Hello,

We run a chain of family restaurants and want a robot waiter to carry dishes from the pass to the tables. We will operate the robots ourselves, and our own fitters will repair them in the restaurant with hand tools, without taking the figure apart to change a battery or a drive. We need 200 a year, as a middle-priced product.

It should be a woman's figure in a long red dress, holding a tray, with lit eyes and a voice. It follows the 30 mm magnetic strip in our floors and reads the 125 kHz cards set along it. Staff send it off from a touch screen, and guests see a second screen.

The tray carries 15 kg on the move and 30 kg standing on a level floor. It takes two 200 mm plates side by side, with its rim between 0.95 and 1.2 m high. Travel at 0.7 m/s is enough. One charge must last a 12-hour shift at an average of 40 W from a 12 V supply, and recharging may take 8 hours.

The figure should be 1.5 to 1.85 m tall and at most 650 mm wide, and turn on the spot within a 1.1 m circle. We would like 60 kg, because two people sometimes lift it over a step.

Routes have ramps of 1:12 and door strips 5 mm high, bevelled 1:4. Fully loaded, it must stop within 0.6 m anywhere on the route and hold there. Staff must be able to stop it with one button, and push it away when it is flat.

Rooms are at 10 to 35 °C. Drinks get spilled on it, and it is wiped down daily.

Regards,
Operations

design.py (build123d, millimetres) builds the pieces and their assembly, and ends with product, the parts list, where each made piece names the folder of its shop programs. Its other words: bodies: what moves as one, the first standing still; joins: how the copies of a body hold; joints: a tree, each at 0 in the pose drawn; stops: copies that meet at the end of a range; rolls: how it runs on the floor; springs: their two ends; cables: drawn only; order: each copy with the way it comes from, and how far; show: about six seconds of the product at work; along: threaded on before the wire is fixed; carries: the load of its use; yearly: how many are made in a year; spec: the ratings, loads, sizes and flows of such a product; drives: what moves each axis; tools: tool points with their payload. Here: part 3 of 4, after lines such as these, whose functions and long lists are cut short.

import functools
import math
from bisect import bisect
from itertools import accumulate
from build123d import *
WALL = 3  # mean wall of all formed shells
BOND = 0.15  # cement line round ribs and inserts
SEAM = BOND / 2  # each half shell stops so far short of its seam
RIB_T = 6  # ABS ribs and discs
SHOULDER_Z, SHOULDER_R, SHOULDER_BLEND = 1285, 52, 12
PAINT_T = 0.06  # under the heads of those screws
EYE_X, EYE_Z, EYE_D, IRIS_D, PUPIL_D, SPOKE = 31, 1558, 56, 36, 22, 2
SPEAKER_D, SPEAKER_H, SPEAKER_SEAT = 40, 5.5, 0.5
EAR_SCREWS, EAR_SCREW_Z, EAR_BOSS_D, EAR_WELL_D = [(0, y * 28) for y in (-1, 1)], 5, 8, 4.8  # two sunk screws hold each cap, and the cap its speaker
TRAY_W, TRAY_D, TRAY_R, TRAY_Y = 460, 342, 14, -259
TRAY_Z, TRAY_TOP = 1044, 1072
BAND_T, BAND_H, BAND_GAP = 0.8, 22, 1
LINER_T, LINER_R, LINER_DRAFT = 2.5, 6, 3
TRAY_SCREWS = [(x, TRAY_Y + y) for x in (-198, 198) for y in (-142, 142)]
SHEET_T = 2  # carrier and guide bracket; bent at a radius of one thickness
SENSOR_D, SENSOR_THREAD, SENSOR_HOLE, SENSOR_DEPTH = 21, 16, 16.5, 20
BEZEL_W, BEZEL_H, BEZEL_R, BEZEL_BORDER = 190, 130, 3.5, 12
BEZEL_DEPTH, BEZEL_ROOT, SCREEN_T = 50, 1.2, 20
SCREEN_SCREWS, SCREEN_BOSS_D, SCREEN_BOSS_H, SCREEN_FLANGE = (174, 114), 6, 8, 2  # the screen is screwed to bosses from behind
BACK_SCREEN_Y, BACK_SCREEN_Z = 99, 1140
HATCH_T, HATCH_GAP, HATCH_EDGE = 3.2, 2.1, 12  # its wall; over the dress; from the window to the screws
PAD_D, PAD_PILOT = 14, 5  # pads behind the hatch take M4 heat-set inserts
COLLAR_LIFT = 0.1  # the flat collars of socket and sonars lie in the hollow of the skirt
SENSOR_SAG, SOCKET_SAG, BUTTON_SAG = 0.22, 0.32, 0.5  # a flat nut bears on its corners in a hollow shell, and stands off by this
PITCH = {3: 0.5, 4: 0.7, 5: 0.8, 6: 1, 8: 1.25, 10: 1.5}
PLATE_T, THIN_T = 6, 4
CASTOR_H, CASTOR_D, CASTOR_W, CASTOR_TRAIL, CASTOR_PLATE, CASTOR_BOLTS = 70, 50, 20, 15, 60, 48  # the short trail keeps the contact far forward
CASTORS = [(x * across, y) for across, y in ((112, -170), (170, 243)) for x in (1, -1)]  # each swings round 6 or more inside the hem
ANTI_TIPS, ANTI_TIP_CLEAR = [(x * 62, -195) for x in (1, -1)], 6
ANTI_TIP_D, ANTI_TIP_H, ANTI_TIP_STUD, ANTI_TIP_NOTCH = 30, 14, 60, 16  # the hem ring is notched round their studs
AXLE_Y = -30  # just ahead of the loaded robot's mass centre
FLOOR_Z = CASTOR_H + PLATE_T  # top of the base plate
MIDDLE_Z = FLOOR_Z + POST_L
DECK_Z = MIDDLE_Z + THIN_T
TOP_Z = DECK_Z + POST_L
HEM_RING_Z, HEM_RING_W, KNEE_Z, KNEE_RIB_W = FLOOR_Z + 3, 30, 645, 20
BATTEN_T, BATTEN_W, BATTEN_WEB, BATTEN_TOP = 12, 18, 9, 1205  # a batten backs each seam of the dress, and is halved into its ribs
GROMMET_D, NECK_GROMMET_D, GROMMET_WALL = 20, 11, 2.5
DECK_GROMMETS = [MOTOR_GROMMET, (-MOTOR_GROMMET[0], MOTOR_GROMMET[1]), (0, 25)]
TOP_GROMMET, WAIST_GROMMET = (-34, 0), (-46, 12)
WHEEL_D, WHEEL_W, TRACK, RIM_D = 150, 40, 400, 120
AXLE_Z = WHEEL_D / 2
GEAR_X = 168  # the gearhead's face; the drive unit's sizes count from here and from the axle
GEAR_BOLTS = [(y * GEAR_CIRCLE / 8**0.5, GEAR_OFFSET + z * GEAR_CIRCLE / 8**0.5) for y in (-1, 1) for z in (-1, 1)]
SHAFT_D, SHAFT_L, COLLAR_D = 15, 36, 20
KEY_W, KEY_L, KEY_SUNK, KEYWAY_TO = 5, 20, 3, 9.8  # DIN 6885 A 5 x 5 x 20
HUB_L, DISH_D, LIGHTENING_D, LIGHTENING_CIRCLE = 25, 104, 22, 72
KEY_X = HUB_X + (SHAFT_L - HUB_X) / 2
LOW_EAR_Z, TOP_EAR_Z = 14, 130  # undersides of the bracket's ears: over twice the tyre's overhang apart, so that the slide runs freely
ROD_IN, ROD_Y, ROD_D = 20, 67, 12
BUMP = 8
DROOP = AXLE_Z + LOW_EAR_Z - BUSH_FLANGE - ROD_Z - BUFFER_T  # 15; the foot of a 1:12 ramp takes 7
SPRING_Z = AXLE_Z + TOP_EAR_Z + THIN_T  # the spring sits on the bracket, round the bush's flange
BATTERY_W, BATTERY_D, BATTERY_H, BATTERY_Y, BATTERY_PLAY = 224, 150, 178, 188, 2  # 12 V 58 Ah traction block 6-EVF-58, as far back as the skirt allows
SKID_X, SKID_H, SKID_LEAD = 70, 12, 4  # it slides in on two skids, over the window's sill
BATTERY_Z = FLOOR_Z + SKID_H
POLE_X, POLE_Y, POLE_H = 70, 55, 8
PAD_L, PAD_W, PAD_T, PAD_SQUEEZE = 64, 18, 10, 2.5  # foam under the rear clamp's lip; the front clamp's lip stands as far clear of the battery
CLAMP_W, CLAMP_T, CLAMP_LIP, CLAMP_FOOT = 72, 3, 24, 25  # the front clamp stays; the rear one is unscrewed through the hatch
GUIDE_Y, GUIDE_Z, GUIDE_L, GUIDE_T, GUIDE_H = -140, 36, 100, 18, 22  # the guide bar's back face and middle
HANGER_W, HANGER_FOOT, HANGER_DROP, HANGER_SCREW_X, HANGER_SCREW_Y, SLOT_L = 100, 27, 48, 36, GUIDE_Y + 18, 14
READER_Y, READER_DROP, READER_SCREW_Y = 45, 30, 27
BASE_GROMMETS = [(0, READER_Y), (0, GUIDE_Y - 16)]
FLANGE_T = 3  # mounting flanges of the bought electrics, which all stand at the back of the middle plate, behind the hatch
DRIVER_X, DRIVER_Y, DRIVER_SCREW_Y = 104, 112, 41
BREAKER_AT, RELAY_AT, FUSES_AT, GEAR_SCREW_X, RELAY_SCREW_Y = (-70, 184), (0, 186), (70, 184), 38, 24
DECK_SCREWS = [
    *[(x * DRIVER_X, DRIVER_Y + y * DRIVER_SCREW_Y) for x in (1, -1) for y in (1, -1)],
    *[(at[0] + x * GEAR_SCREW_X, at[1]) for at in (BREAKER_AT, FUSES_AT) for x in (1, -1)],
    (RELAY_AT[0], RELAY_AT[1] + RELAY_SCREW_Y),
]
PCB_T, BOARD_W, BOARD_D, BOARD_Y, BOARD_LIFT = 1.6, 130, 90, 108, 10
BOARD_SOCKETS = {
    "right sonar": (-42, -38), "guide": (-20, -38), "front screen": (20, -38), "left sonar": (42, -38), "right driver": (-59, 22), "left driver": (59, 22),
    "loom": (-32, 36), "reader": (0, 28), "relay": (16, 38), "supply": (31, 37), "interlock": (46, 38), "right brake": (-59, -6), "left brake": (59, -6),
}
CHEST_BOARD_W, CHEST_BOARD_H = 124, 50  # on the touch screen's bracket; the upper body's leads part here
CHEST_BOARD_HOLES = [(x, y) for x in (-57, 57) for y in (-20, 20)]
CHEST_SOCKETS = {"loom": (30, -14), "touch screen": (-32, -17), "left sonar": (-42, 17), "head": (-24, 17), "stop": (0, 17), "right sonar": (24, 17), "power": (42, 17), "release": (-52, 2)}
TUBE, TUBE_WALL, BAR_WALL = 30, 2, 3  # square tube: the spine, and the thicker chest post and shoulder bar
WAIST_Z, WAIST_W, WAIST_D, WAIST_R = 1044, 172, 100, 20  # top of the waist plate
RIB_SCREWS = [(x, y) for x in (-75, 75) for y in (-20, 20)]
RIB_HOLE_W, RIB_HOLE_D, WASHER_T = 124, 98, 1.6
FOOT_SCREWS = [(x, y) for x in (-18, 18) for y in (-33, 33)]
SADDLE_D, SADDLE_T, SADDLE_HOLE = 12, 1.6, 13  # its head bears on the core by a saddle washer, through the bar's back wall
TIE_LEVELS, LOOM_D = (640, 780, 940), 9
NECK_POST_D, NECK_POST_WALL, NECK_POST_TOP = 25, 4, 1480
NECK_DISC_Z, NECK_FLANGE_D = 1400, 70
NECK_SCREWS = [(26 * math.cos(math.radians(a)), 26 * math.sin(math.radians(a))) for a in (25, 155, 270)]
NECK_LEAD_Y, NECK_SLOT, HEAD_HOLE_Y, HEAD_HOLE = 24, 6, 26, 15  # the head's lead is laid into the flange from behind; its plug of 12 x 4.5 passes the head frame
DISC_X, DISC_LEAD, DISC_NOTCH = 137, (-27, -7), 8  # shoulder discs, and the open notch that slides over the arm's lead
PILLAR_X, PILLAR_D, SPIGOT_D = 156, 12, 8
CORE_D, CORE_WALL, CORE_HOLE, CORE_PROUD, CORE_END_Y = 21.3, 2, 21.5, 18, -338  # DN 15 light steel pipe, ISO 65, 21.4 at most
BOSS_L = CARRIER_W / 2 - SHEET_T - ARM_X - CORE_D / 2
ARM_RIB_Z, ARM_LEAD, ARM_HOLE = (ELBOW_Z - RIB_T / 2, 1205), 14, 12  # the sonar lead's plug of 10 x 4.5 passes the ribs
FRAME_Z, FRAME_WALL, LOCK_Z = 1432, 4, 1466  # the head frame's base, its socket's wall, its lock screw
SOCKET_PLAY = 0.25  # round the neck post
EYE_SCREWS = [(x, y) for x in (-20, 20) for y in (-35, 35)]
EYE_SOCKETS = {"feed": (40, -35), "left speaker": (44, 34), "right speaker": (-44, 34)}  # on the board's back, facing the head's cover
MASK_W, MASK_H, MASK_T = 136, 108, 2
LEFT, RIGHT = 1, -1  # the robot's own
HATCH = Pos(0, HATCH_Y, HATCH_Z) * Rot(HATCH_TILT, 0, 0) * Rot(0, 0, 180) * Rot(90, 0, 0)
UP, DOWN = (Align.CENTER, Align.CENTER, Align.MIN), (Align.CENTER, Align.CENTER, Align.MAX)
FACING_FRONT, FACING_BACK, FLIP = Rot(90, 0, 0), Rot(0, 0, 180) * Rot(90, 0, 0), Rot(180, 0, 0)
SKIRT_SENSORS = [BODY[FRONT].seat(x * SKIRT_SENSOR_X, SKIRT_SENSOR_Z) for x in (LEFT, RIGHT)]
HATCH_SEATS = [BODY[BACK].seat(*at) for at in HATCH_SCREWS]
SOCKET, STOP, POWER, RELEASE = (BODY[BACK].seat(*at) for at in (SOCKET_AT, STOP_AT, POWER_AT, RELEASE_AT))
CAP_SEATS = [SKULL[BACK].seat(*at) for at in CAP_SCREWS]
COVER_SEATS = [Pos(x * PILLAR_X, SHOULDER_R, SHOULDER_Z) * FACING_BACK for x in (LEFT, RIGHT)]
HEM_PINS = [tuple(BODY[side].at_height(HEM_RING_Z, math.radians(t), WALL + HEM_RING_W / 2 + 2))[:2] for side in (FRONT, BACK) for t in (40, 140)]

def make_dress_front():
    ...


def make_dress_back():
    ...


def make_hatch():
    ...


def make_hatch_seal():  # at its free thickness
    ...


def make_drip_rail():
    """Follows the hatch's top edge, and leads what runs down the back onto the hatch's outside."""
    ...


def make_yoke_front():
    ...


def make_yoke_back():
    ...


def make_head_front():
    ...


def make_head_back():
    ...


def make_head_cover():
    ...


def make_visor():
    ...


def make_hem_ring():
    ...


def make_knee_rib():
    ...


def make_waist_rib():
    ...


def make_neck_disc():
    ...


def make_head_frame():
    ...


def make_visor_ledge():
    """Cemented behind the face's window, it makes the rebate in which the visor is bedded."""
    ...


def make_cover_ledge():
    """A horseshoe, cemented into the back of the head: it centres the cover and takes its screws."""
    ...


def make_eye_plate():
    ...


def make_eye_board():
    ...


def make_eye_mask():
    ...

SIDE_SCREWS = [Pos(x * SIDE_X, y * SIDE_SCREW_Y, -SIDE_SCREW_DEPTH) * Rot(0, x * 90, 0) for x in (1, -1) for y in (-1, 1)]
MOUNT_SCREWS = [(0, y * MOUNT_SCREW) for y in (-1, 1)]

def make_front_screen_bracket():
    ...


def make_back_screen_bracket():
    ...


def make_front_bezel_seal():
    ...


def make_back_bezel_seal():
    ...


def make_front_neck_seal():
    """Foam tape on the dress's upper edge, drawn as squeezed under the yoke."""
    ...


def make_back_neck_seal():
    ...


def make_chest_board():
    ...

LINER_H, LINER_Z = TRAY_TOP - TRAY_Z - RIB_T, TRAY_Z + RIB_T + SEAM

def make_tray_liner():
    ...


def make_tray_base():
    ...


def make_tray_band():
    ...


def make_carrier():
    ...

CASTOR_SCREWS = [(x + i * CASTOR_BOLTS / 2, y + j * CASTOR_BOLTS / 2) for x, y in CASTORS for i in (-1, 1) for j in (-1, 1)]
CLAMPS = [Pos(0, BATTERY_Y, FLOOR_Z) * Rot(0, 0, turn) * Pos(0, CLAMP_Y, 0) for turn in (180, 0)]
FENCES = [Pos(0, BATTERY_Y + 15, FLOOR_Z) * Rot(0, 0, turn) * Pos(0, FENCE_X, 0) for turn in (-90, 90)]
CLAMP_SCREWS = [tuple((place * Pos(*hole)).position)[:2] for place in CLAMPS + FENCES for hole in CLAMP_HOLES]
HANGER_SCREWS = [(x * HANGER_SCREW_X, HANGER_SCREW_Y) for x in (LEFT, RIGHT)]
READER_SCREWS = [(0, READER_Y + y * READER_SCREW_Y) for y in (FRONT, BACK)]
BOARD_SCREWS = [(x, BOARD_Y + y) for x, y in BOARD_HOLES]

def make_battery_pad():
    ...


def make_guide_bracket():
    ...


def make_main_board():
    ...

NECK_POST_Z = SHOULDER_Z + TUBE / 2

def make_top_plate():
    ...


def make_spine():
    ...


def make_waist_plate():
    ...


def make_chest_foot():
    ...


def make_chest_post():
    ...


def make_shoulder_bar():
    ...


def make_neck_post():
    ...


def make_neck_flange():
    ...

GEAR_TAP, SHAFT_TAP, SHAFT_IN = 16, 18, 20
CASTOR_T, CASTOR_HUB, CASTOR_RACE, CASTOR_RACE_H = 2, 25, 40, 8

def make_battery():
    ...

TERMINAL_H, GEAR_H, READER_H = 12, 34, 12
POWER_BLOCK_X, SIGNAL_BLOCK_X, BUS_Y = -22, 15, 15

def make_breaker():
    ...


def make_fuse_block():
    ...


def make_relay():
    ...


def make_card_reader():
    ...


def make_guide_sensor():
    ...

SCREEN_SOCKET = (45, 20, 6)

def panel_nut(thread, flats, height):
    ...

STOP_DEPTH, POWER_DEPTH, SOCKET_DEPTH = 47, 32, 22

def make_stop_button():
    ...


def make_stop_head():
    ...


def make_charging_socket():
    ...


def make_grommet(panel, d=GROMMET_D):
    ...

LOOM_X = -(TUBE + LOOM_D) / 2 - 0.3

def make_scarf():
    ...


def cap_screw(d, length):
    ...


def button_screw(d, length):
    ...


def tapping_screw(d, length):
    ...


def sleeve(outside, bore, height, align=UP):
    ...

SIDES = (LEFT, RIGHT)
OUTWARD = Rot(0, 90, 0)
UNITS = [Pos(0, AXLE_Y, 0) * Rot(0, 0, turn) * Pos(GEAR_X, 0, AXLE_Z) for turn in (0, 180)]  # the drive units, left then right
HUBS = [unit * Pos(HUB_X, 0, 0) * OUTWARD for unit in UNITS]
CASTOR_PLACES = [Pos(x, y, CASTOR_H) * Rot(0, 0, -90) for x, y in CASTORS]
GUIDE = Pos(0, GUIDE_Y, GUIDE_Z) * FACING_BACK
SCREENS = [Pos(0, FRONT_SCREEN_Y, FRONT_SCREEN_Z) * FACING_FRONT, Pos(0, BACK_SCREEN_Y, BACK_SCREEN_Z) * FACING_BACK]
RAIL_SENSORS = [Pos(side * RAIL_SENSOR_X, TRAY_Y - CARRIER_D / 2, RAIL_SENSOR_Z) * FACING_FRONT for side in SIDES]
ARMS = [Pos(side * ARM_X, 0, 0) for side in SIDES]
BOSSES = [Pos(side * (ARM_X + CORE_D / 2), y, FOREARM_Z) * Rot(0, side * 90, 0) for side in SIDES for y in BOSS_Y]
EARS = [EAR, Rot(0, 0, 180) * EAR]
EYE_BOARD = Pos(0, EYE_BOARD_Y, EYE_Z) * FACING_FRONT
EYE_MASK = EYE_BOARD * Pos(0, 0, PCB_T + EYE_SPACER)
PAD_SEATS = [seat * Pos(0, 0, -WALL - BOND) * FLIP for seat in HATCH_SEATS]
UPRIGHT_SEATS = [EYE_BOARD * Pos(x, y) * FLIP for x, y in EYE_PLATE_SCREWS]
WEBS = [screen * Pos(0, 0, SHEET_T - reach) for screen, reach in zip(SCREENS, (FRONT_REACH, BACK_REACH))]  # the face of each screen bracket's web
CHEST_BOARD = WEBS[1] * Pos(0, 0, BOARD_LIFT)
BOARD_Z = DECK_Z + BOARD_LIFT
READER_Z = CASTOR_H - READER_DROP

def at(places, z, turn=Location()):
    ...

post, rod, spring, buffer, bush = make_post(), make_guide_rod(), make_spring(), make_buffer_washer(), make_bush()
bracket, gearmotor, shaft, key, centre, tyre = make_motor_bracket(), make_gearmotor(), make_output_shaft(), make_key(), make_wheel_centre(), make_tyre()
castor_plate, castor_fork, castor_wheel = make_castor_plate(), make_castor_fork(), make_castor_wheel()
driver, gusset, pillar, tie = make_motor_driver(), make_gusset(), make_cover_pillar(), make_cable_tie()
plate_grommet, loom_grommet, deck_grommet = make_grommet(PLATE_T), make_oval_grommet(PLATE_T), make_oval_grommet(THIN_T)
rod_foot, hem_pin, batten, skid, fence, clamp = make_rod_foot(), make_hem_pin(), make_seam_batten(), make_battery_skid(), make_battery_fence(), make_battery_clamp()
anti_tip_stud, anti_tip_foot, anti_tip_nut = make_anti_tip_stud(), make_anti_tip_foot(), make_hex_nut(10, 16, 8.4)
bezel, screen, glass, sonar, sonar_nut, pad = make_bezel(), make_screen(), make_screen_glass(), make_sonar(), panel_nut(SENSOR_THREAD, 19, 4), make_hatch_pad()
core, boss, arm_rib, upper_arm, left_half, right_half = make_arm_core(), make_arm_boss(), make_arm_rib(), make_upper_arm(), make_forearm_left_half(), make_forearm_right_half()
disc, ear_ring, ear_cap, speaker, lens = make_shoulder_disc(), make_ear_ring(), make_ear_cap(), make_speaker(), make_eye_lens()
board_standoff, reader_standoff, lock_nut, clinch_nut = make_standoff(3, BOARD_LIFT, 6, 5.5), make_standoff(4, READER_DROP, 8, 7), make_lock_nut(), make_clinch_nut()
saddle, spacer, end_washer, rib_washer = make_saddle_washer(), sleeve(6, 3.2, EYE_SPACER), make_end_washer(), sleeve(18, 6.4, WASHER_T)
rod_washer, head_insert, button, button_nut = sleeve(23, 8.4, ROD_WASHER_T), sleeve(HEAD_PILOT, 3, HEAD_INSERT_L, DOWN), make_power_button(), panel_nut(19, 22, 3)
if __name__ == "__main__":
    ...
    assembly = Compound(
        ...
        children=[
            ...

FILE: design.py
            *[place * deck_grommet for place in at(DECK_GROMMETS, MIDDLE_Z)],  # Deck grommet
            *[place * castor_plate for place in CASTOR_PLACES],  # Castor plate
            *[place * castor_fork for place in CASTOR_PLACES],  # Castor fork
            *[place * castor_wheel for place in CASTOR_PLACES],  # Castor wheel
            *[place * cap_screw(6, 8) for place in at(CASTOR_SCREWS, CASTOR_H - CASTOR_T, FLIP)],  # Castor screw
            *[place * anti_tip_stud for place in at(ANTI_TIPS, ANTI_TIP_CLEAR + ANTI_TIP_H)],  # Anti-tip stud
            *[place * anti_tip_foot for place in at(ANTI_TIPS, ANTI_TIP_CLEAR + ANTI_TIP_H)],  # Anti-tip foot
            *[place * anti_tip_nut for place in at(ANTI_TIPS, CASTOR_H, FLIP)],  # Anti-tip nut
            *[unit * bracket for unit in UNITS],  # Motor bracket
            *[unit * Pos(-ROD_IN, y, 0) * ear * bush for unit in UNITS for ear in (Pos(0, 0, LOW_EAR_Z) * FLIP, Pos(0, 0, TOP_EAR_Z + THIN_T)) for y in (-ROD_Y, ROD_Y)],  # Bush
            *[unit * gearmotor for unit in UNITS],  # Gearmotor
            *[unit * OUTWARD * shaft for unit in UNITS],  # Output shaft
            *[unit * Pos(THIN_T, y, z) * OUTWARD * button_screw(8, 16) for unit in UNITS for y, z in GEAR_BOLTS],  # Gearhead screw
            *[unit * OUTWARD * Pos(SHAFT_D / 2 - KEY_SUNK, 0, KEY_X) * key for unit in UNITS],  # Key
            *[hub * centre for hub in HUBS],  # Wheel centre
            *[hub * tyre for hub in HUBS],  # Tyre
            *[hub * Pos(0, 0, HUB_L) * end_washer for hub in HUBS],  # End washer
            *[hub * Pos(0, 0, HUB_L + THIN_T) * cap_screw(6, 16) for hub in HUBS],  # Wheel screw
            *[Pos(side * SKID_X - BATTEN_T / 2, BATTERY_Y, FLOOR_Z) * Plane.YZ.location * skid for side in SIDES],  # Battery skid
            *[place * fence for place in FENCES],  # Battery fence
            CLAMPS[1] * Pos(0, PAD_W / 2 - CLAMP_LIP + 2, SKID_H + BATTERY_H) * make_battery_pad(),  # Battery pad-1
            Pos(0, BATTERY_Y, BATTERY_Z) * make_battery(),  # Battery-1
            *[place * clamp for place in CLAMPS],  # Battery clamp
            *[place * cap_screw(6, 10) for place in at(CLAMP_SCREWS, FLOOR_Z + CLAMP_T)],  # Clamp screw
            Pos(0, GUIDE_Y, CASTOR_H) * make_guide_bracket(),  # Guide bracket-1
            GUIDE * make_guide_sensor(),  # Guide sensor-1
            *[place * cap_screw(5, 8) for place in at(HANGER_SCREWS, CASTOR_H - SHEET_T, FLIP)],  # Bracket screw
            *[GUIDE * Pos(side * HANGER_SCREW_X, 0, SHEET_T) * cap_screw(4, 8) for side in SIDES],  # Guide screw
            *[place * reader_standoff for place in at(READER_SCREWS, CASTOR_H, FLIP)],  # Reader standoff
            Pos(0, READER_Y, READER_Z) * FLIP * make_card_reader(),  # Card reader-1
            *[place * cap_screw(4, 8) for place in at(READER_SCREWS, READER_Z - FLANGE_T, FLIP)],  # Reader screw
            *[Pos(side * DRIVER_X, DRIVER_Y, DECK_Z) * Rot(0, 0, turn) * driver for side, turn in zip(SIDES, (0, 180))],  # Motor driver
            Pos(*BREAKER_AT, DECK_Z) * make_breaker(),  # Circuit breaker-1
            Pos(*RELAY_AT, DECK_Z) * make_relay(),  # Motor relay-1
            Pos(*FUSES_AT, DECK_Z) * make_fuse_block(),  # Fuse block-1
            *[place * cap_screw(4, 8) for place in at(DECK_SCREWS, DECK_Z + FLANGE_T)],  # Deck screw

            *[place * board_standoff for place in at(BOARD_SCREWS, DECK_Z) + [WEBS[1] * spot for spot in at(CHEST_BOARD_HOLES, 0)]],  # Board standoff
            Pos(0, BOARD_Y, BOARD_Z) * make_main_board(),  # Main board-1
            *[place * button_screw(3, 6) for place in at(BOARD_SCREWS, BOARD_Z + PCB_T) + [CHEST_BOARD * spot for spot in at(CHEST_BOARD_HOLES, PCB_T)]],  # Board screw
            Pos(0, 0, TOP_Z) * make_top_plate(),  # Top plate-1
            Pos(0, 0, TOP_Z + PLATE_T) * make_spine(),  # Spine-1
            *[Rot(0, 0, turn) * Pos(TUBE / 2, THIN_T / 2, TOP_Z + PLATE_T) * FACING_FRONT * gusset for turn in (90, -90)],  # Gusset
            Pos(0, 0, WAIST_Z - PLATE_T) * make_waist_plate(),  # Waist plate-1
            *[Pos(0, 0, z) * tie for z in TIE_LEVELS],  # Cable tie
            make_dress_front(),  # Dress front-1
            make_dress_back(),  # Dress back-1
            *[Rot(0, 0, turn) * Pos(0, BATTEN_T / 2, 0) * FACING_FRONT * batten for turn in (0, 180)],  # Seam batten
            Pos(0, 0, HEM_RING_Z) * make_hem_ring(),  # Hem ring-1
            *[place * hem_pin for place in at(HEM_PINS, FLOOR_Z)],  # Hem pin
            *[place * cap_screw(5, 12) for place in at(HEM_PINS, CASTOR_H, FLIP)],  # Hem screw
            Pos(0, 0, KNEE_Z) * make_knee_rib(),  # Knee rib-1
            Pos(0, 0, WAIST_Z) * make_waist_rib(),  # Waist rib-1
            *[place * rib_washer for place in at(RIB_SCREWS, WAIST_Z + RIB_T)],  # Waist washer
            *[place * button_screw(6, 16) for place in at(RIB_SCREWS, WAIST_Z + RIB_T + WASHER_T)],  # Waist screw
            HATCH * make_hatch(),  # Hatch-1
            HATCH * make_hatch_seal(),  # Hatch seal-1
            make_drip_rail(),  # Drip rail-1
            make_front_neck_seal(),  # Front neck seal-1
            make_back_neck_seal(),  # Back neck seal-1
            *[seat * pad for seat in PAD_SEATS],  # Hatch pad
            *[seat * Pos(0, 0, RIB_T) * sleeve(PAD_PILOT, 4, RIB_T, DOWN) for seat in PAD_SEATS],  # Hatch insert
            *[seat * Pos(0, 0, HATCH_GAP + HATCH_T) * button_screw(4, 16) for seat in HATCH_SEATS],  # Hatch screw
            SOCKET * Pos(0, 0, COLLAR_LIFT) * make_charging_socket(),  # Charging socket-1
            SOCKET * Pos(0, 0, -WALL - SOCKET_SAG) * panel_nut(20, 23, 3),  # Socket nut-1
            SCREENS[0] * make_front_screen_bracket(),  # Front screen bracket-1
            SCREENS[1] * make_back_screen_bracket(),  # Back screen bracket-1
            *[web * place * cap_screw(4, 6) for web in WEBS for place in at(MOUNT_SCREWS, 0)],  # Mount screw
            CHEST_BOARD * make_chest_board(),  # Chest board-1
            *[place * spot * button_screw(4, 8) for place in SCREENS for spot in SIDE_SCREWS],  # Bezel screw
            SCREENS[0] * bezel,  # Front bezel-1
            SCREENS[1] * bezel,  # Back bezel-1
            make_front_bezel_seal(),  # Front bezel seal-1
            make_back_bezel_seal(),  # Back bezel seal-1
            SCREENS[0] * Pos(0, 0, -WALL) * screen,  # Front screen-1
            SCREENS[0] * Pos(0, 0, -WALL) * glass,  # Front screen glass-1
            SCREENS[1] * Pos(0, 0, -WALL) * screen,  # Touch screen-1
            SCREENS[1] * Pos(0, 0, -WALL) * glass,  # Touch screen glass-1
            *[place * spot * Pos(0, 0, -WALL - SCREEN_BOSS_H - SCREEN_FLANGE) * FLIP * tapping_screw(2.9, 9.5) for place in SCREENS for spot in GridLocations(*SCREEN_SCREWS, 2, 2).locations],  # Screen screw
            *[place * sonar for place in [p * Pos(0, 0, COLLAR_LIFT) for p in SKIRT_SENSORS] + RAIL_SENSORS],  # Ultrasonic sensor
            *[place * sonar_nut for place in [p * Pos(0, 0, -WALL - SENSOR_SAG) for p in SKIRT_SENSORS] + [p * Pos(0, 0, -SHEET_T) for p in RAIL_SENSORS]],  # Sensor nut
            Pos(0, 0, WAIST_Z) * make_chest_foot(),  # Chest foot-1
            Pos(0, 0, WAIST_Z + PLATE_T) * make_chest_post(),  # Chest post-1
            Pos(0, 0, SHOULDER_Z) * make_shoulder_bar(),  # Shoulder bar-1
            Pos(0, 0, NECK_POST_Z) * make_neck_post(),  # Neck post-1
            Pos(0, 0, NECK_DISC_Z - THIN_T) * make_neck_flange(),  # Neck flange-1
            Pos(0, NECK_LEAD_Y, NECK_DISC_Z - THIN_T) * make_grommet(THIN_T, NECK_GROMMET_D),  # Neck grommet-1
            *[Pos(side * PILLAR_X, TUBE / 2, SHOULDER_Z) * FACING_BACK * pillar for side in SIDES],  # Cover pillar
            *[place * cap_screw(6, 12) for place in at(FOOT_SCREWS, WAIST_Z + PLATE_T)],  # Foot screw
            *[arm * core for arm in ARMS],  # Arm core
            *[place * boss for place in BOSSES],  # Arm boss
            *[arm * Pos(0, 0, z) * Rot(0, 0, turn) * arm_rib for arm, turn in zip(ARMS, (0, 90)) for z in ARM_RIB_Z],  # Arm rib
            *[arm * Rot(0, 0, turn) * upper_arm for arm, turn in zip(ARMS, (0, 180))],  # Upper arm
            *[arm * left_half for arm in ARMS],  # Forearm left half
            *[arm * right_half for arm in ARMS],  # Forearm right half
            *[arm * Pos(0, CORE_D / 2, SHOULDER_Z) * FACING_BACK * saddle for arm in ARMS],  # Saddle washer
            *[arm * Pos(0, CORE_D / 2 + SADDLE_T, SHOULDER_Z) * FACING_BACK * cap_screw(6, 40) for arm in ARMS],  # Arm bolt
            *[arm * Pos(0, -TUBE / 2, SHOULDER_Z) * FACING_FRONT * end_washer for arm in ARMS],  # End washer
            *[arm * Pos(0, -TUBE / 2 - THIN_T, SHOULDER_Z) * FACING_FRONT * lock_nut for arm in ARMS],  # Arm nut
            make_yoke_front(),  # Yoke front-1
            make_yoke_back(),  # Yoke back-1
            Pos(0, 0, NECK_DISC_Z) * make_neck_disc(),  # Neck disc-1
            *[Plane((side * DISC_X - RIB_T / 2, 0, SHOULDER_Z), (0, 1, 0), (1, 0, 0)).location * disc for side in SIDES],  # Shoulder disc
            *[place * cap_screw(4, 10) for place in at(NECK_SCREWS, NECK_DISC_Z + RIB_T)],  # Neck screw
            *[seat * Pos(0, 0, SEAM) * button_screw(5, 12) for seat in COVER_SEATS],  # Cover screw
            STOP * make_stop_button(),  # Stop button-1
            STOP * make_stop_head(),  # Stop button head-1
            STOP * Pos(0, 0, -WALL - BUTTON_SAG) * panel_nut(22, 26, 5),  # Stop button nut-1
            POWER * button,  # Power button-1
            POWER * Pos(0, 0, -WALL - BUTTON_SAG) * button_nut,  # Power button nut-1
            RELEASE * button,  # Release button-1
            RELEASE * Pos(0, 0, -WALL - BUTTON_SAG) * button_nut,  # Release button nut-1
            Pos(0, TRAY_Y, TRAY_Z) * make_carrier(),  # Carrier-1
            *[place * Pos(0, 0, BOSS_L + SHEET_T) * button_screw(6, 12) for place in BOSSES],  # Carrier screw
            *[place * clinch_nut for place in at(TRAY_SCREWS, TRAY_Z - SHEET_T, FLIP)],  # Clinch nut
            Pos(0, TRAY_Y, TRAY_Z) * make_tray_base(),  # Tray base-1
            Pos(0, TRAY_Y, LINER_Z) * make_tray_liner(),  # Tray liner-1
            Pos(0, TRAY_Y, TRAY_TOP - 2 - BAND_H / 2) * make_tray_band(),  # Tray band-1
            *[place * button_screw(4, 14) for place in at(TRAY_SCREWS, LINER_Z + LINER_T)],  # Tray screw
            make_head_frame(),  # Head frame-1
            make_head_front(),  # Head front-1
            make_head_back(),  # Head back-1
            make_visor_ledge(),  # Visor ledge-1
            make_visor(),  # Visor-1
            make_cover_ledge(),  # Cover ledge-1
            make_head_cover(),  # Head cover-1
            *[place * head_insert for place in UPRIGHT_SEATS + [seat * Pos(0, 0, -WALL - 2 * BOND) for seat in CAP_SEATS]],  # Head insert
            *[place * button_screw(3, 10) for place in [seat * Pos(0, 0, RIB_T) for seat in UPRIGHT_SEATS] + [seat * Pos(0, 0, PAINT_T) for seat in CAP_SEATS]],  # Head screw
            EYE_BOARD * Pos(0, 0, -RIB_T) * make_eye_plate(),  # Eye plate-1
            EYE_BOARD * make_eye_board(),  # Eye board-1
            *[EYE_BOARD * place * spacer for place in at(EYE_SCREWS, PCB_T)],  # Eye spacer
            EYE_MASK * make_eye_mask(),  # Eye mask-1
            *[EYE_MASK * Pos(side * EYE_X, 0, 0) * lens for side in SIDES],  # Eye lens
            *[EYE_MASK * place * tapping_screw(2.9, 16) for place in at(EYE_SCREWS, MASK_T)],  # Eye screw
            *[ear * ear_ring for ear in EARS],  # Ear ring
            *[ear * Pos(0, 0, SPEAKER_SEAT) * speaker for ear in EARS],  # Speaker
            *[ear * ear_cap for ear in EARS],  # Ear cap
            *[ear * place * tapping_screw(2.2, 6.5) for ear in EARS for place in at(EAR_SCREWS, EAR_SCREW_Z)],  # Ear screw
            Pos(0, NECK_POST_D / 2 + SOCKET_PLAY + FRAME_WALL, LOCK_Z) * FACING_BACK * cap_screw(4, 10),  # Lock screw-1
            make_scarf(),  # Scarf-1
        ]
    )


# ---------------------------------------------------------------- product
RED, WHITE, BLACK, GREY = "#c00a1e paint", "#f4f6f8 paint", "black plastic", "dark grey paint"
S235, ABS = "mild steel S235", "ABS"


def made(name, material, finish, **more):
    return {name: {"folder": name.lower().replace(" ", "_"), "material": material, "finish": finish, **more}}


def unit(name, sold_as, material, finish, grams, **more):
    return {name: {"bought": sold_as, "material": material, "finish": finish, "grams": grams, **more}}


def thread(male, d, start, end, pitch=None):
    return {"male": male, "d": d, "pitch": pitch or PITCH[d], "from": list(start), "to": list(end)}


def panel_unit(name, nut, sold_as, finish, grams, d, pitch, nut_height):
    return {
        **unit(name, sold_as, "pa6", finish, grams, threads=[thread(True, d, (0, 0, -14), (0, 0, -0.5), pitch)]),
        **unit(nut, sold_as, "pa6", finish, 3, threads=[thread(False, d, (0, 0, -nut_height), (0, 0, 0), pitch)]),
    }


def standoff_threads(d, length, stud):
    return [thread(True, d, (0, 0, -stud), (0, 0, 0)), thread(False, d, (0, 0, length), (0, 0, length - stud - 1))]


def each(name, *numbers):
    """Copies of a piece: each("Post", 4) the first four, each("Post", 5, 8) the fifth to the eighth."""
    first, last = numbers if len(numbers) == 2 else (1, *numbers)
    return [f"{name}-{k}" for k in range(first, last + 1)]


GEARMOTOR = "brushless DC gear motor 12 V 200 W 3000 rpm, 90 mm frame, Hall sensors, 30:1 spur gearbox, 15 mm keyed shaft, spring-applied brake 0.135 N m, 12 V 3 W"
ANTI_TIP = "levelling foot, fixed base M10 x 60, base 30, 150 kg"
CASTOR = "short-trail swivel castor for guided vehicles, top plate 60 x 60, 50 x 20 polyurethane, offset 15, 60 kg"
STOP_BUTTON = "mushroom emergency stop switch LAY37, 22 mm hole, normally closed, 10 A"
DISPLAY, TOUCH = "7 inch serial LCD display 12 V 3 W", "7 inch serial touch screen 12 V 3 W"
# Screws into metal have a nylon locking patch, and those that bear on ABS are only run up snug; they are listed plain
STANDARD = {
    "Post screw": "ISO4762 M8x20", "Rod screw": "ISO4762 M6x20", "Rod foot screw": "ISO4762 M6x12", "Castor screw": "ISO4762 M6x8", "Anti-tip nut": "ISO4032 M10",
    "Gearhead screw": "ISO7380 M8x16", "Wheel screw": "ISO4762 M6x16", "Clamp screw": "ISO4762 M6x10", "Bracket screw": "ISO4762 M5x8", "Guide screw": "ISO4762 M4x8",
    "Reader screw": "ISO4762 M4x8", "Deck screw": "ISO4762 M4x8", "Board screw": "ISO7380 M3x6", "Hem screw": "ISO4762 M5x12", "Waist screw": "ISO7380 M6x16",
    "Hatch screw": "ISO7380 M4x16", "Hatch insert": "INSERT M4x6", "Screen screw": "TAPPING 2.9x9.5", "Mount screw": "ISO4762 M4x6", "Foot screw": "ISO4762 M6x12",
    "Arm bolt": "ISO4762 M6x40", "Arm nut": "ISO7040 M6", "Neck screw": "ISO4762 M4x10", "Cover screw": "ISO7380 M5x12", "Carrier screw": "ISO7380 M6x12",
    "Clinch nut": "CLINCH M4", "Lock screw": "ISO4762 M4x10", "Head screw": "ISO7380 M3x10", "Head insert": "INSERT M3x4", "Ear screw": "TAPPING 2.2x6.5",
}
PIECES = {
    **made("Base plate", S235, "zinc steel"),
    **made("Middle plate", S235, "zinc steel"),
    **made("Post", "free-cutting steel 11SMnPb30", "zinc steel"),
    **made("Guide rod", "stainless steel 303", "stainless steel"),
    **made("Spring", "spring steel", "blackened steel"),
    **made("Buffer washer", "rubber NR", "black rubber"),
    **made("Motor bracket", S235, "zinc steel"),
    **made("Wheel centre", "aluminium 6061-T6", "aluminium"),
    **made("End washer", S235, "zinc steel"),
    **made("Battery pad", "foam", "black rubber"),
    **{k: v for name in ("Battery clamp", "Battery fence", "Rod foot", "Front screen bracket", "Back screen bracket") for k, v in made(name, S235, "zinc steel").items()},
    **made("Hem pin", "free-cutting steel 11SMnPb30", "zinc steel"),
    **made("Guide bracket", "aluminium 5052-H32", "aluminium"),
    **made("Main board", "FR4", "green plastic"),
    **made("Chest board", "FR4", "green plastic"),
    **{k: v for name in ("Top plate", "Spine", "Gusset", "Waist plate", "Chest foot", "Chest post", "Shoulder bar", "Neck post", "Neck flange", "Cover pillar", "Arm core", "Arm boss") for k, v in made(name, S235, GREY).items()},
    **{k: v for name in ("Dress front", "Dress back", "Hatch") for k, v in made(name, ABS, RED).items()},
    **{k: v for name in ("Yoke front", "Yoke back", "Upper arm", "Forearm left half", "Forearm right half") for k, v in made(name, ABS, WHITE).items()},
    **{k: v for name in ("Seam batten", "Hem ring", "Knee rib", "Waist rib", "Battery skid", "Hatch pad", "Neck disc", "Shoulder disc", "Arm rib", "Head frame", "Cover ledge", "Eye plate", "Tray base", "Tray liner") for k, v in made(name, ABS, BLACK).items()},
    **made("Head front", ABS, WHITE, inside="black paint"),
    **made("Head back", ABS, WHITE, inside="black paint"),
    **made("Head cover", ABS, WHITE, inside="black paint"),
    **made("Visor", "acrylic", "dark grey clear"),
    **made("Visor ledge", "resin", BLACK),
    **made("Drip rail", "resin", RED),
    **made("Eye board", "FR4", BLACK),
    **made("Eye mask", "acrylic", BLACK),
    **made("Eye lens", "acrylic", "#ff1434 plastic"),
    **made("Ear ring", "resin", RED),
    **made("Ear cap", "resin", WHITE),
    "Front bezel": {"folder": "bezel", "material": ABS, "finish": "#c9ccd2 paint"},
    "Back bezel": {"folder": "bezel", "material": ABS, "finish": "black paint"},
    **made("Carrier", "aluminium 5052-H32", WHITE),
    **made("Tray band", "stainless steel 304", "stainless steel"),
    **unit("Gearmotor", GEARMOTOR, "aluminium", "black paint", 3700, threads=[thread(False, 8, (0, y, z), (-GEAR_TAP, y, z)) for y, z in GEAR_BOLTS]),
    **unit("Output shaft", GEARMOTOR, "steel", "steel", 110, threads=[thread(False, 6, (0, 0, SHAFT_L), (0, 0, SHAFT_L - SHAFT_TAP))]),
    **unit("Key", "feather key 5 x 5 x 20, DIN 6885 form A", "steel", "steel", 4),
    **unit("Tyre", "polyurethane tyre 150 x 40 for bonding, bore 120", "polyurethane", "#d9822b plastic", 330),
    **unit("Waist washer", "large washer M6, 18 x 1.6, ISO 7093", "steel", "zinc steel", 2.8),
    **unit("Rod washer", "thick hardened washer M8, 23 x 4, DIN 6340", "steel", "zinc steel", 11.3),
    **unit("Hatch seal", "self-adhesive closed-cell EPDM foam tape 12 x 3", "foam", "black rubber", 5),
    **{k: v for name in ("Front bezel seal", "Back bezel seal") for k, v in unit(name, "self-adhesive closed-cell EPDM foam tape 3 x 1.5", "foam", "black rubber", 0.2).items()},
    **{k: v for name in ("Front neck seal", "Back neck seal") for k, v in unit(name, "self-adhesive closed-cell EPDM foam tape 3 x 1", "foam", "black rubber", 0.1).items()},
    **unit("Saddle washer", "steel saddle washer M6, 12 across, for 21 to 22 mm tube", "steel", "zinc steel", 1.5),
    **unit("Bush", "dry-running polymer flange bush GFM-1214-09", "pa6", "dark grey plastic", 0.8),
    **unit("Castor plate", CASTOR, "zinc steel", "zinc steel", 86),
    **unit("Castor fork", CASTOR, "zinc steel", "zinc steel", 93),
    **unit("Castor wheel", CASTOR, "polyurethane", "grey", 33),
    **unit("Anti-tip stud", ANTI_TIP, "zinc steel", "zinc steel", 37.7, threads=[thread(True, 10, (0, 0, 0), (0, 0, ANTI_TIP_STUD))]),
    **unit("Anti-tip foot", ANTI_TIP, "pa6", BLACK, 9.7),
    **unit("Battery", "sealed lead-acid traction battery 12 V 58 Ah, 224 x 150 x 178, with terminal covers and folding handles", "ABS", "dark grey plastic", 15800),
    **unit("Motor driver", "brushless motor driver 12 V 30 A, Hall input, enable input, speed loop that also brakes", "aluminium", "blue paint", 220),
    **unit("Circuit breaker", "circuit breaker 12 V 60 A, surface mount, with hand trip", "pa6", BLACK, 130),
    **unit("Motor relay", "power relay, 12 V coil 2 W, 80 A contact, with flange", "pa6", BLACK, 60),
    **unit("Fuse block", "blade fuse block with negative bus 100 A, fuses 3 A and 10 A", "pa6", "grey plastic", 110),
    **unit("Guide sensor", "magnetic guide sensor, 8 points, 12 V 0.5 W, serial output", "aluminium", "black paint", 90, threads=[thread(False, 4, (x, 0, 0), (x, 0, -8)) for x, _ in HANGER_SCREWS]),
    **unit("Card reader", "RFID card reader 125 kHz, 5 V 0.3 W", ABS, "grey plastic", 45),
    **unit("Front screen", DISPLAY, ABS, "white plastic", 330),
    **unit("Front screen glass", DISPLAY, "glass", "#1c2422 plastic", 60),
    **unit("Touch screen", TOUCH, ABS, BLACK, 340),
    **unit("Touch screen glass", TOUCH, "glass", "#1a2a6a plastic", 60),
    **panel_unit("Ultrasonic sensor", "Sensor nut", "ultrasonic distance sensor M16, 5 V 0.1 W, 0.2 to 2 m, 75 degree beam, 4-way socket", BLACK, 14, SENSOR_THREAD, 1, 4),
    **panel_unit("Charging socket", "Socket nut", "front-mounted charging socket, GX20 pattern, 4 female poles, 10 A", "nickel", 19, 20, 1, 3),
    **panel_unit("Power button", "Power button nut", "latching power switch 5 A for a 19 mm hole, with 12 V light ring", "stainless steel", 22, 19, 1, 3),
    **panel_unit("Release button", "Release button nut", "momentary push switch 5 A for a 19 mm hole, normally open", "stainless steel", 20, 19, 1, 3),
    **panel_unit("Stop button", "Stop button nut", STOP_BUTTON, BLACK, 31, 22, 1.5, 5),
    **unit("Stop button head", STOP_BUTTON, "pa6", "red plastic", 14),
    **unit("Speaker", "film-cone speaker, 40 mm, 8 ohm 2 W", "steel", BLACK, 10),
    **unit("Plate grommet", "push-in cable grommet, hole 20, bore 15, plate 6", "rubber", "black rubber", 2.6),
    **unit("Loom grommet", "oval push-in cable grommet, hole 20 x 44, bore 15 x 39, plate 6", "rubber", "black rubber", 4.7),
    **unit("Deck grommet", "oval push-in cable grommet, hole 20 x 44, bore 15 x 39, plate 4", "rubber", "black rubber", 4.2),
    **unit("Neck grommet", "slit push-in cable grommet, hole 11, bore 6, plate 4", "rubber", "black rubber", 1),
    **unit("Cable tie", "cable tie 4.8 x 200, nylon, 220 N", "pa6", "white plastic", 1, flexible=True),
    **unit("Board standoff", "brass board pillar M3, 10 long, with 6 mm stud", "brass", "brass", 2, threads=standoff_threads(3, BOARD_LIFT, 6)),
    **unit("Reader standoff", "brass board pillar M4, 30 long, with 8 mm stud", "brass", "brass", 10, threads=standoff_threads(4, READER_DROP, 8)),
    **unit("Eye spacer", "round spacer M3 x 6, bore 3.2, outside 6, nylon", "pa6", BLACK, 0.2),
    **unit("Scarf", "silk scarf 500 x 500", "fabric", "#2f8fd6 fabric", 20),
    "Eye screw": {"bought": "TAPPING 2.9x16", "finish": "blackened steel"},
    "Tray screw": {"bought": "ISO7380 M4x14", "finish": "stainless steel"},
    "Bezel screw": {"bought": "ISO7380 M4x8", "finish": "stainless steel"},
    **{name: {"bought": size} for name, size in STANDARD.items()},
}

HANDS = ("left", "right")
BODIES, JOINTS = {"chassis": []}, []
for k, (hand, side) in enumerate(zip(HANDS, SIDES), 1):
    BODIES[f"{hand} drive"] = [f"Motor bracket-{k}", f"Gearmotor-{k}", *each("Bush", 4 * k - 3, 4 * k), *each("Gearhead screw", 4 * k - 3, 4 * k)]
    BODIES[f"{hand} wheel"] = [f"{name}-{k}" for name in ("Output shaft", "Key", "Wheel centre", "Tyre", "End washer", "Wheel screw")]
    JOINTS += [  # a wheel drops below the castors only over a dip in the floor
        {"name": f"{hand} springing", "type": "slide", "on": "chassis", "moves": f"{hand} drive", "at": [side * (GEAR_X - ROD_IN), AXLE_Y, SPRING_Z], "axis": [0, 0, 1], "range": [-DROOP, BUMP]},
        {"name": f"{hand} wheel", "type": "hinge", "on": f"{hand} drive", "moves": f"{hand} wheel", "at": [side * TRACK / 2, AXLE_Y, AXLE_Z], "axis": [1, 0, 0]},
    ]
for k, (x, y) in enumerate(CASTORS, 1):
    BODIES[f"castor fork {k}"], BODIES[f"castor wheel {k}"] = [f"Castor fork-{k}"], [f"Castor wheel-{k}"]
    JOINTS += [
        {"name": f"castor swivel {k}", "type": "hinge", "on": "chassis", "moves": f"castor fork {k}", "at": [x, y, CASTOR_H], "axis": [0, 0, 1]},
        {"name": f"castor wheel {k}", "type": "hinge", "on": f"castor fork {k}", "moves": f"castor wheel {k}", "at": [x, y + CASTOR_TRAIL, CASTOR_D / 2], "axis": [1, 0, 0]},
    ]


def joined(how, first, *others):
    return [[first, other, how] for other in others]


DRESS_RIBS = ["Hem ring-1", "Knee rib-1", "Waist rib-1"]
JOINS = [
    # MIG fillet welds
    *joined("weld", "Spine-1", "Top plate-1", "Waist plate-1", *each("Gusset", 2)),
    *joined("weld", "Top plate-1", *each("Gusset", 2)),
    *joined("weld", "Chest post-1", "Chest foot-1", "Shoulder bar-1"),
    *joined("weld", "Shoulder bar-1", "Neck post-1", *each("Cover pillar", 2)),
    *joined("weld", "Neck post-1", "Neck flange-1"),
    # ABS cement between ABS pieces; toughened acrylic adhesive to metal, resin and rubber
    # The visor is bedded on its ledge in black silicone, which also fills the gap round it; it stays in for good
    # The seams of dress, arms and head are filled and painted over after cementing; each piece lists its paint by itself
    *joined("glue", "Dress front-1", "Dress back-1", *DRESS_RIBS, *each("Seam batten", 2)),
    *joined("glue", "Dress back-1", *DRESS_RIBS, *each("Seam batten", 2), *each("Hatch pad", 8), "Hatch seal-1", "Drip rail-1"),
    *[[batten, rib, "glue"] for batten in each("Seam batten", 2) for rib in DRESS_RIBS],
    *[[f"{part}-1", f"{seal} seal-1", "glue"] for part, seal in (("Dress front", "Front neck"), ("Dress back", "Back neck"), ("Front bezel", "Front bezel"), ("Back bezel", "Back bezel"))],
    *joined("glue", "Yoke front-1", "Neck disc-1", *each("Shoulder disc", 2)),
    *joined("glue", "Head front-1", "Head back-1", "Head frame-1", "Visor ledge-1", *each("Ear ring", 2)),
    *joined("glue", "Visor ledge-1", "Visor-1"),
    *joined("glue", "Head back-1", "Head frame-1", "Cover ledge-1", *each("Ear ring", 2)),
    *joined("glue", "Eye mask-1", *each("Eye lens", 2)),
    *joined("glue", "Tray base-1", "Tray liner-1"),
    # The band is bedded on liner and base over its whole height, in elastic polyurethane adhesive that fills the gap and takes up their expansion
    *joined("glue", "Tray band-1", "Tray liner-1", "Tray base-1"),
    *joined("glue", "Base plate-1", *each("Battery skid", 2)),
    *joined("glue", "Battery clamp-2", "Battery pad-1"),
    *[[foot, buffer, "glue"] for foot, buffer in zip(each("Rod foot", 4), each("Buffer washer", 4))],
    # The brass inserts are knurled and melted in
    *[[pad, insert, "press"] for pad, insert in zip(each("Hatch pad", 8), each("Hatch insert", 8))],
    *joined("press", "Head frame-1", *each("Head insert", 2)),
    *joined("press", "Cover ledge-1", *each("Head insert", 3, 5)),
    *joined("press", "Carrier-1", *each("Clinch nut", 4)),
    *joined("tie", "Spine-1", *each("Cable tie", 3)),
    *joined("rests", "Scarf-1", "Yoke front-1", "Yoke back-1"),  # it is also knotted round the neck
]
for k in (1, 2):
    elbow, upper = each("Arm rib", 2 * k - 1, 2 * k)
    JOINS += [
        *joined("press", f"Motor bracket-{k}", *each("Bush", 4 * k - 3, 4 * k)),
        *joined("glue", f"Wheel centre-{k}", f"Tyre-{k}"),
        *joined("weld", f"Arm core-{k}", *each("Arm boss", 2 * k - 1, 2 * k)),
        *joined("glue", elbow, f"Arm core-{k}", f"Upper arm-{k}", f"Forearm left half-{k}", f"Forearm right half-{k}"),
        *joined("glue", upper, f"Arm core-{k}", f"Upper arm-{k}"),
        *joined("glue", f"Forearm left half-{k}", f"Forearm right half-{k}"),
    ]

ABOVE, BELOW, AHEAD, ASTERN = (0, 0, 1), (0, 0, -1), (0, -1, 0), (0, 1, 0)


def put(copies, way=None, travel=40):
    """A step of the assembly; way is where the copies come from, or a place whose z points there."""
    way = Plane(way).z_dir if isinstance(way, Location) else way
    return {"put": [copies] if isinstance(copies, str) else copies, **({"from": list(way), "travel": travel} if way else {})}


def group(name, *steps):
    return {"group": name, "steps": list(steps)}


def with_nut(part, nut, place, travel=60):
    return [put(part, place, travel), put(nut, place * FLIP, travel)]


def drive_unit(k, out):
    return group(
        f"drive unit {k}",
        put(f"Motor bracket-{k}"),
        put(each("Bush", 4 * k - 3, 4 * k - 2), BELOW, 20),
        put(each("Bush", 4 * k - 1, 4 * k), ABOVE, 20),
        put([f"Gearmotor-{k}", f"Output shaft-{k}"], (-out, 0, 0), 80),
        put(each("Gearhead screw", 4 * k - 3, 4 * k), (out, 0, 0)),
        put(f"Key-{k}", BELOW, 15),
        group(f"wheel {k}", put(f"Wheel centre-{k}"), put(f"Tyre-{k}", (out, 0, 0), 50)),
        put(f"@wheel {k}", (out, 0, 0), 60),
        put(f"End washer-{k}", (out, 0, 0)),
        put(f"Wheel screw-{k}", (out, 0, 0)),
    )


def arm(k, out):
    elbow, upper = each("Arm rib", 2 * k - 1, 2 * k)
    return group(
        f"arm {k}",
        put(f"Arm core-{k}"),
        put(each("Arm boss", 2 * k - 1, 2 * k), (out, 0, 0)),
        put(elbow, ABOVE, 260),
        put(upper, ABOVE, 110),
        put(f"Forearm left half-{k}", (1, 0, 0), 60),
        put(f"Forearm right half-{k}", (-1, 0, 0), 60),
        put(f"Upper arm-{k}", ABOVE, 260),
    )


def screen_unit(k, bezel, screen):
    """Each screen is screwed into its bezel on the bench, slid onto its bracket from outside, and screwed at the sides."""
    place, out = SCREENS[k - 1], (1, -1)[k - 1]
    return [
        group(f"screen {k}", put(bezel), put(bezel.replace("-1", " seal-1"), place, 60), put([f"{screen}-1", f"{screen} glass-1"], place * FLIP, 60), put(each("Screen screw", 4 * k - 3, 4 * k), place * FLIP, 60)),
        put(f"@screen {k}", place, 80),
        put(each("Bezel screw", 4 * k - 3, 4 * k - 2), (out, 0, 0), 20),
        put(each("Bezel screw", 4 * k - 1, 4 * k), (-out, 0, 0), 20),
    ]


ORDER = [
    put("Base plate-1"),
    {"put": each("Plate grommet", 2), "from": ABOVE, "travel": 20},
    put(each("Hem pin", 4), ABOVE),
    put(each("Hem screw", 4), BELOW),
    put(each("Post", 4), ABOVE),
    put(each("Post screw", 4), BELOW),
    *[group(f"anti-tip {k}", put([f"Anti-tip stud-{k}", f"Anti-tip foot-{k}"]), put(f"Anti-tip nut-{k}", ABOVE, 30)) for k in (1, 2)],
    *[put(f"@anti-tip {k}", BELOW, 30) for k in (1, 2)],
    *[put([f"Castor {part}-{k}" for part in ("plate", "fork", "wheel")], BELOW) for k in range(1, 5)],
    put(each("Castor screw", 16), BELOW, 80),
    group("guide bar", put("Guide bracket-1"), put("Guide sensor-1", AHEAD), put(each("Guide screw", 2), ASTERN)),
    put("@guide bar", BELOW, 80),
    put(each("Bracket screw", 2), BELOW, 80),
    put(each("Reader standoff", 2), BELOW, 80),
    put("Card reader-1", BELOW, 50),
    put(each("Reader screw", 2), BELOW, 50),
    put([*each("Battery skid", 2), *each("Battery fence", 2), "Battery clamp-1"], ABOVE, 220),
    put([*each("Clamp screw", 2), *each("Clamp screw", 5, 8)], ABOVE, 220),
    group(
        "deck",
        put("Middle plate-1"),
        put(each("Deck grommet", 3), ABOVE, 20),
        put([*each("Motor driver", 2), "Circuit breaker-1", "Motor relay-1", "Fuse block-1"], ABOVE),
        put(each("Deck screw", 9), ABOVE, 60),
        put(each("Board standoff", 6), ABOVE, 60),
        put("Main board-1", ABOVE, 60),
        put(each("Board screw", 6), ABOVE, 60),
        put(each("Post", 5, 8), ABOVE, 60),
        put(each("Post screw", 5, 8), BELOW),
        put(each("Guide rod", 4), BELOW),
        put(each("Rod washer", 4), ABOVE, 60),
        put(each("Post screw", 13, 16), ABOVE, 60),
    ),
    put("@deck", ABOVE),
    put(each("Post screw", 9, 12), ABOVE, 240),
    # Springs and drive units go onto the rods from below, as they do in service, with the robot on its back or on blocks
    put(each("Spring", 4), BELOW, 220),
    drive_unit(1, LEFT),
    drive_unit(2, RIGHT),
    put("@drive unit 1", BELOW, 220),
    put("@drive unit 2", BELOW, 220),
    *[group(f"rod foot {k}", put(f"Rod foot-{k}"), put(f"Buffer washer-{k}", ABOVE)) for k in range(1, 5)],
    *[put(f"@rod foot {k}", BELOW, 80) for k in range(1, 5)],
    put([*each("Rod foot screw", 8), *each("Rod screw", 4)], BELOW, 80),
    group("spine", put("Top plate-1"), put("Spine-1", ABOVE), put("Gusset-1", ASTERN, 80), put("Gusset-2", AHEAD, 80), put("Waist plate-1", ABOVE)),
    put("@spine", ABOVE),
    put(each("Post screw", 17, 20), ABOVE, 100),
    put(each("Loom grommet", 2), ABOVE, 30),
    {"put": each("Cable tie", 3), "in_place": "tied"},
    group(
        "dress",
        put("Seam batten-1"),  # battens and ribs slot together to a skeleton, and both halves are cemented onto it
        put(DRESS_RIBS, (-1, 0, 0), 30),
        put("Seam batten-2", (-1, 0, 0), 30),
        group("dress front", put("Dress front-1"), *[step for k, place in enumerate(SKIRT_SENSORS, 1) for step in with_nut(f"Ultrasonic sensor-{k}", f"Sensor nut-{k}", place, 150)]),
        put("@dress front", AHEAD, 260),
        *[group(f"pad {k}", put(f"Hatch pad-{k}"), put(f"Hatch insert-{k}", seat * FLIP, 20)) for k, seat in enumerate(HATCH_SEATS, 1)],
        group("dress back", put("Dress back-1"), *[put(f"@pad {k}", seat * FLIP, 200) for k, seat in enumerate(HATCH_SEATS, 1)], *with_nut("Charging socket-1", "Socket nut-1", SOCKET, 150)),
        put("@dress back", ASTERN, 360),
        put(["Drip rail-1", "Hatch seal-1"], HATCH, 80),
        put(["Front neck seal-1", "Back neck seal-1"], ABOVE),
    ),
    put("@dress", ABOVE, 1050),
    put(each("Waist washer", 4), ABOVE, 260),
    put(each("Waist screw", 4), ABOVE, 260),
    group(
        "chest frame",
        put("Chest foot-1"),
        put("Chest post-1", ABOVE),
        put("Shoulder bar-1", ABOVE),
        put("Neck post-1", ABOVE),
        put("Neck flange-1", ABOVE, 100),
        put(each("Cover pillar", 2), ASTERN),
        put("Neck grommet-1", ABOVE, 100),
    ),
    put("@chest frame", ABOVE, 260),
    put(each("Foot screw", 4), ABOVE, 260),
    put("Front screen bracket-1", AHEAD, 110),
    put(each("Mount screw", 2), AHEAD, 110),
    *screen_unit(1, "Front bezel-1", "Front screen"),
    put("Back screen bracket-1", ASTERN, 100),
    put(each("Mount screw", 3, 4), ASTERN, 100),
    put(each("Board standoff", 7, 10), ASTERN, 100),
    put("Chest board-1", ASTERN, 100),
    put(each("Board screw", 7, 10), ASTERN, 100),
    arm(1, LEFT),
    arm(2, RIGHT),
    {"put": ["@arm 1"], "path": [[0, 0, -40], [150, 0, 0]]},
    {"put": ["@arm 2"], "path": [[0, 0, -40], [-150, 0, 0]]},
    put(each("Saddle washer", 2), ASTERN),
    put(each("Arm bolt", 2), ASTERN, 60),
    put(each("End washer", 3, 4), AHEAD),
    put(each("Arm nut", 2), AHEAD),
    group("yoke", put("Yoke front-1"), put(["Neck disc-1", *each("Shoulder disc", 2)], ASTERN, 70)),
    put("@yoke", AHEAD, 200),
    put(each("Neck screw", 3), ABOVE, 100),
    group(
        "carrier",
        put("Carrier-1"),
        put(each("Clinch nut", 4), BELOW, 60),
        *[step for k, place in enumerate(RAIL_SENSORS, 3) for step in with_nut(f"Ultrasonic sensor-{k}", f"Sensor nut-{k}", place, 40)],
    ),
    put("@carrier", AHEAD, 320),
    put(each("Carrier screw", 2), (1, 0, 0)),
    put(each("Carrier screw", 3, 4), (-1, 0, 0)),
    group("tray", put("Tray base-1"), put("Tray liner-1", ABOVE), put("Tray band-1", BELOW)),
    put("@tray", AHEAD, 360),
    put(each("Tray screw", 4), ABOVE),

    group(
        "head",
        put("Head frame-1"),
        put(each("Head insert", 2), ASTERN, 20),
        group("face", put("Head front-1"), put("Visor ledge-1", ASTERN, 110)),
        put("@face", AHEAD, 120),
        group("ledge", put("Cover ledge-1"), *[put(f"Head insert-{k}", seat, 20) for k, seat in enumerate(CAP_SEATS, 3)]),
        group("crown", put("Head back-1"), put("@ledge", AHEAD, 80)),
        put("@crown", ASTERN, 120),
        put("Visor-1", AHEAD, 80),
        # The back of the head stays open: the eyes go in there, and each speaker's plug is taken from its ear hole to its socket
        group("eyes", put("Eye mask-1"), put(each("Eye lens", 2), AHEAD)),
        group("eye unit", put("Eye plate-1"), put("Eye board-1", AHEAD), put(each("Eye spacer", 4), AHEAD), put("@eyes", AHEAD), put(each("Eye screw", 4), AHEAD)),
        put("@eye unit", ASTERN, 150),
        put(each("Head screw", 2), ASTERN, 150),
        *[put(copies, ear) for k, ear in enumerate(EARS, 1) for copies in (f"Ear ring-{k}", f"Speaker-{k}", f"Ear cap-{k}", each("Ear screw", 2 * k - 1, 2 * k))],
    ),
    put("@head", ABOVE, 80),
    put("Lock screw-1", ASTERN, 80),  # the head's lead is laid into the neck while the back is still open
    put("Head cover-1", ASTERN),
    *[put(f"Head screw-{k}", seat) for k, seat in enumerate(CAP_SEATS, 3)],
    group(
        "yoke cover",
        put("Yoke back-1"),
        put(["Stop button-1", "Stop button head-1"], STOP, 60),
        put("Stop button nut-1", STOP * FLIP, 60),
        *with_nut("Power button-1", "Power button nut-1", POWER),
        *with_nut("Release button-1", "Release button nut-1", RELEASE),
    ),
    put("@yoke cover", ASTERN, 150),
    put(each("Cover screw", 2), ASTERN),
    *screen_unit(2, "Back bezel-1", "Touch screen"),  # once all leads are plugged into the chest board
    put("Battery-1", ASTERN, 260),  # through the hatch, along the skids and between the fences, up to the front clamp
    group("rear clamp", put("Battery pad-1"), put("Battery clamp-2", ABOVE, 10)),
    {"put": ["@rear clamp"], "path": [[0, 0, 10], [0, 100, 0]]},
    put(each("Clamp screw", 3, 4), ABOVE, 260),
    {"put": ["Hatch-1"], "path": [[0, 4.5, -8], [0, 150, 0]]},  # its top edge slides up under the drip rail
    *[put(f"Hatch screw-{k}", seat) for k, seat in enumerate(HATCH_SEATS, 1)],
    {"put": ["Scarf-1"], "in_place": "tied"},
]

# ---------------------------------------------------------------- cables
BEND = 3.7  # radius of a cable's bends, in diameters


def lead(d, colour, *corners, end=None):
    """A cable along straight runs, rounded at each corner; end is a last, slack span to a moving body."""
    corners = [Vector(corner) for corner in corners]
    ways = [(b - a).normalized() for a, b in zip(corners, corners[1:])]
    points = [(corners[0], ways[0])]
    for corner, come, go in zip(corners[1:], ways, ways[1:]):
        back = BEND * d * math.tan(math.radians(come.get_angle(go)) / 2)
        points += [(corner - come * back, come), (corner + go * back, go)]
    points.append((corners[-1], ways[-1]))
    return {"d": d, "finish": f"{colour} rubber", "through": [["chassis", list(point), list(way)] for point, way in points] + ([end] if end else [])}


def rise(start, z):
    """From a terminal straight up to z."""
    return [start, (*start[:2], z)]


def drop(z, end):
    return rise(end, z)[::-1]


def inward(seat, depth, run):
    """From the back of a panel part on along its axis."""
    return [(seat * Pos(0, 0, -depth - more)).position for more in (0, run)]


def socket(name):
    return BOARD_SOCKETS[name][0], BOARD_Y + BOARD_SOCKETS[name][1], BOARD_Z + PCB_T + 7


def chest_socket(name, out=9):
    return tuple((CHEST_BOARD * Pos(*CHEST_SOCKETS[name], PCB_T + out)).position)


def from_eyes(name, run):
    """Straight back from a socket of the eye board."""
    return inward(EYE_BOARD * Pos(*EYE_SOCKETS[name]), 6, run)


def into_chest(name):
    """Down behind the bezel's rim, and square into a socket of the chest board."""
    x, y, z = chest_socket(name, 27)
    return [(x, y - 18, BACK_SCREEN_Z + BEZEL_H / 2), (x, y, z + 23), (x, y, z), chest_socket(name)]


STUD_Z = DECK_Z + GEAR_H + TERMINAL_H  # top of the terminals on the middle plate
LUG_Z = STUD_Z - TERMINAL_H / 2
POLE_Z, POLE_BACK = BATTERY_Z + BATTERY_H + POLE_H, BATTERY_Y + POLE_Y
PLUS_Y, MINUS_Y, FUSES_X = FUSES_AT[1] - BUS_Y, FUSES_AT[1] + BUS_Y, FUSES_AT[0]
BREAKER_X, BREAKER_Y, RELAY_Y = *BREAKER_AT, RELAY_AT[1]
FRONT_SOCKET, TOUCH_SOCKET = (screen * Pos(*SCREEN_SOCKET[:2], -WALL - SCREEN_T) for screen in SCREENS)
LOOM_END = (*chest_socket("loom", 4)[:2], BACK_SCREEN_Z - CHEST_BOARD_H / 2)

CABLES = [
    lead(7, "red", *rise((-POLE_X, POLE_BACK, POLE_Z), 290), (BREAKER_X - 18, BREAKER_Y + 27, LUG_Z), (BREAKER_X - 18, BREAKER_Y + 3, LUG_Z)),  # battery plus to breaker
    lead(7, "black", *rise((POLE_X, POLE_BACK, POLE_Z), 290), (FUSES_X, MINUS_Y + 18, LUG_Z), (FUSES_X, MINUS_Y + 5, LUG_Z)),  # battery minus to negative bus
    lead(7, "red", (BREAKER_X + 25, RELAY_Y + 11, LUG_Z), (-6, RELAY_Y + 11, LUG_Z)),  # breaker to relay contact
    lead(7, "red", *rise((BREAKER_X + 18, BREAKER_Y + 12, STUD_Z), 358), *drop(358, (FUSES_X - 22, PLUS_Y, STUD_Z))),  # breaker to fuse block
    lead(3, "red", *rise((FUSES_X - 8, FUSES_AT[1], STUD_Z), 372), *drop(372, socket("supply"))),  # 3 A fuse to main board
    lead(3, "black", *rise((FUSES_X - 2, MINUS_Y, STUD_Z), 378), *drop(378, socket("supply"))),  # negative bus to main board
    lead(3.5, "grey", *rise(socket("relay"), 346), *drop(346, (9, RELAY_Y, STUD_Z))),  # relay coil, 2 cores
    lead(2, "orange", *rise(socket("relay"), 340), (16, RELAY_Y - 11, 340), (16, RELAY_Y - 11, LUG_Z), (8, RELAY_Y - 11, LUG_Z)),  # senses the motor rail behind the relay, by a lug with a 1 A fuse
    lead(3, "red", *inward(SOCKET, SOCKET_DEPTH, 22), (50, 120, 450), *drop(380, (FUSES_X + 8, FUSES_AT[1], STUD_Z))),  # charging socket to 10 A fuse
    lead(3, "black", *inward(SOCKET, SOCKET_DEPTH, 16), (58, 126, 450), *drop(368, (FUSES_X + 10, MINUS_Y, STUD_Z))),  # charging socket to negative bus
    lead(3, "grey", *inward(SOCKET, SOCKET_DEPTH, 28), *drop(400, socket("interlock"))),  # charger interlock, 2 cores
    lead(4, "grey", *rise((0, BASE_GROMMETS[1][1] + 2, GUIDE_Z + GUIDE_H / 2), 130), (-20, -130, 240), (-20, -130, 326), *drop(326, socket("guide"))),  # guide sensor
    lead(4, "grey", *rise((0, READER_Y, READER_Z), 190), (*DECK_GROMMETS[2], 250), (*DECK_GROMMETS[2], 336), *drop(336, socket("reader"))),  # card reader
    lead(4, "grey", *inward(FRONT_SOCKET, SCREEN_SOCKET[2], 32), (32, -55, 720), (20, -86, 540), (20, -86, 460), *drop(360, socket("front screen"))),  # front screen
    # the loom, 20 cores, up the spine to the chest board
    lead(LOOM_D, "black", *rise(socket("loom"), 380), (*TOP_GROMMET, 450), (*TOP_GROMMET, 530), (LOOM_X, 0, 600), (LOOM_X, 0, 960), (WAIST_GROMMET[0], 22, 1020), (WAIST_GROMMET[0], 22, 1062), *drop(1098, LOOM_END)),
    # touch screen, with a loop that lets it come out
    lead(4, "grey", chest_socket("touch screen"), *rise(chest_socket("touch screen", 25), 1090), *drop(1090, tuple(inward(TOUCH_SOCKET, SCREEN_SOCKET[2], 16)[1])), inward(TOUCH_SOCKET, SCREEN_SOCKET[2], 0)[0]),
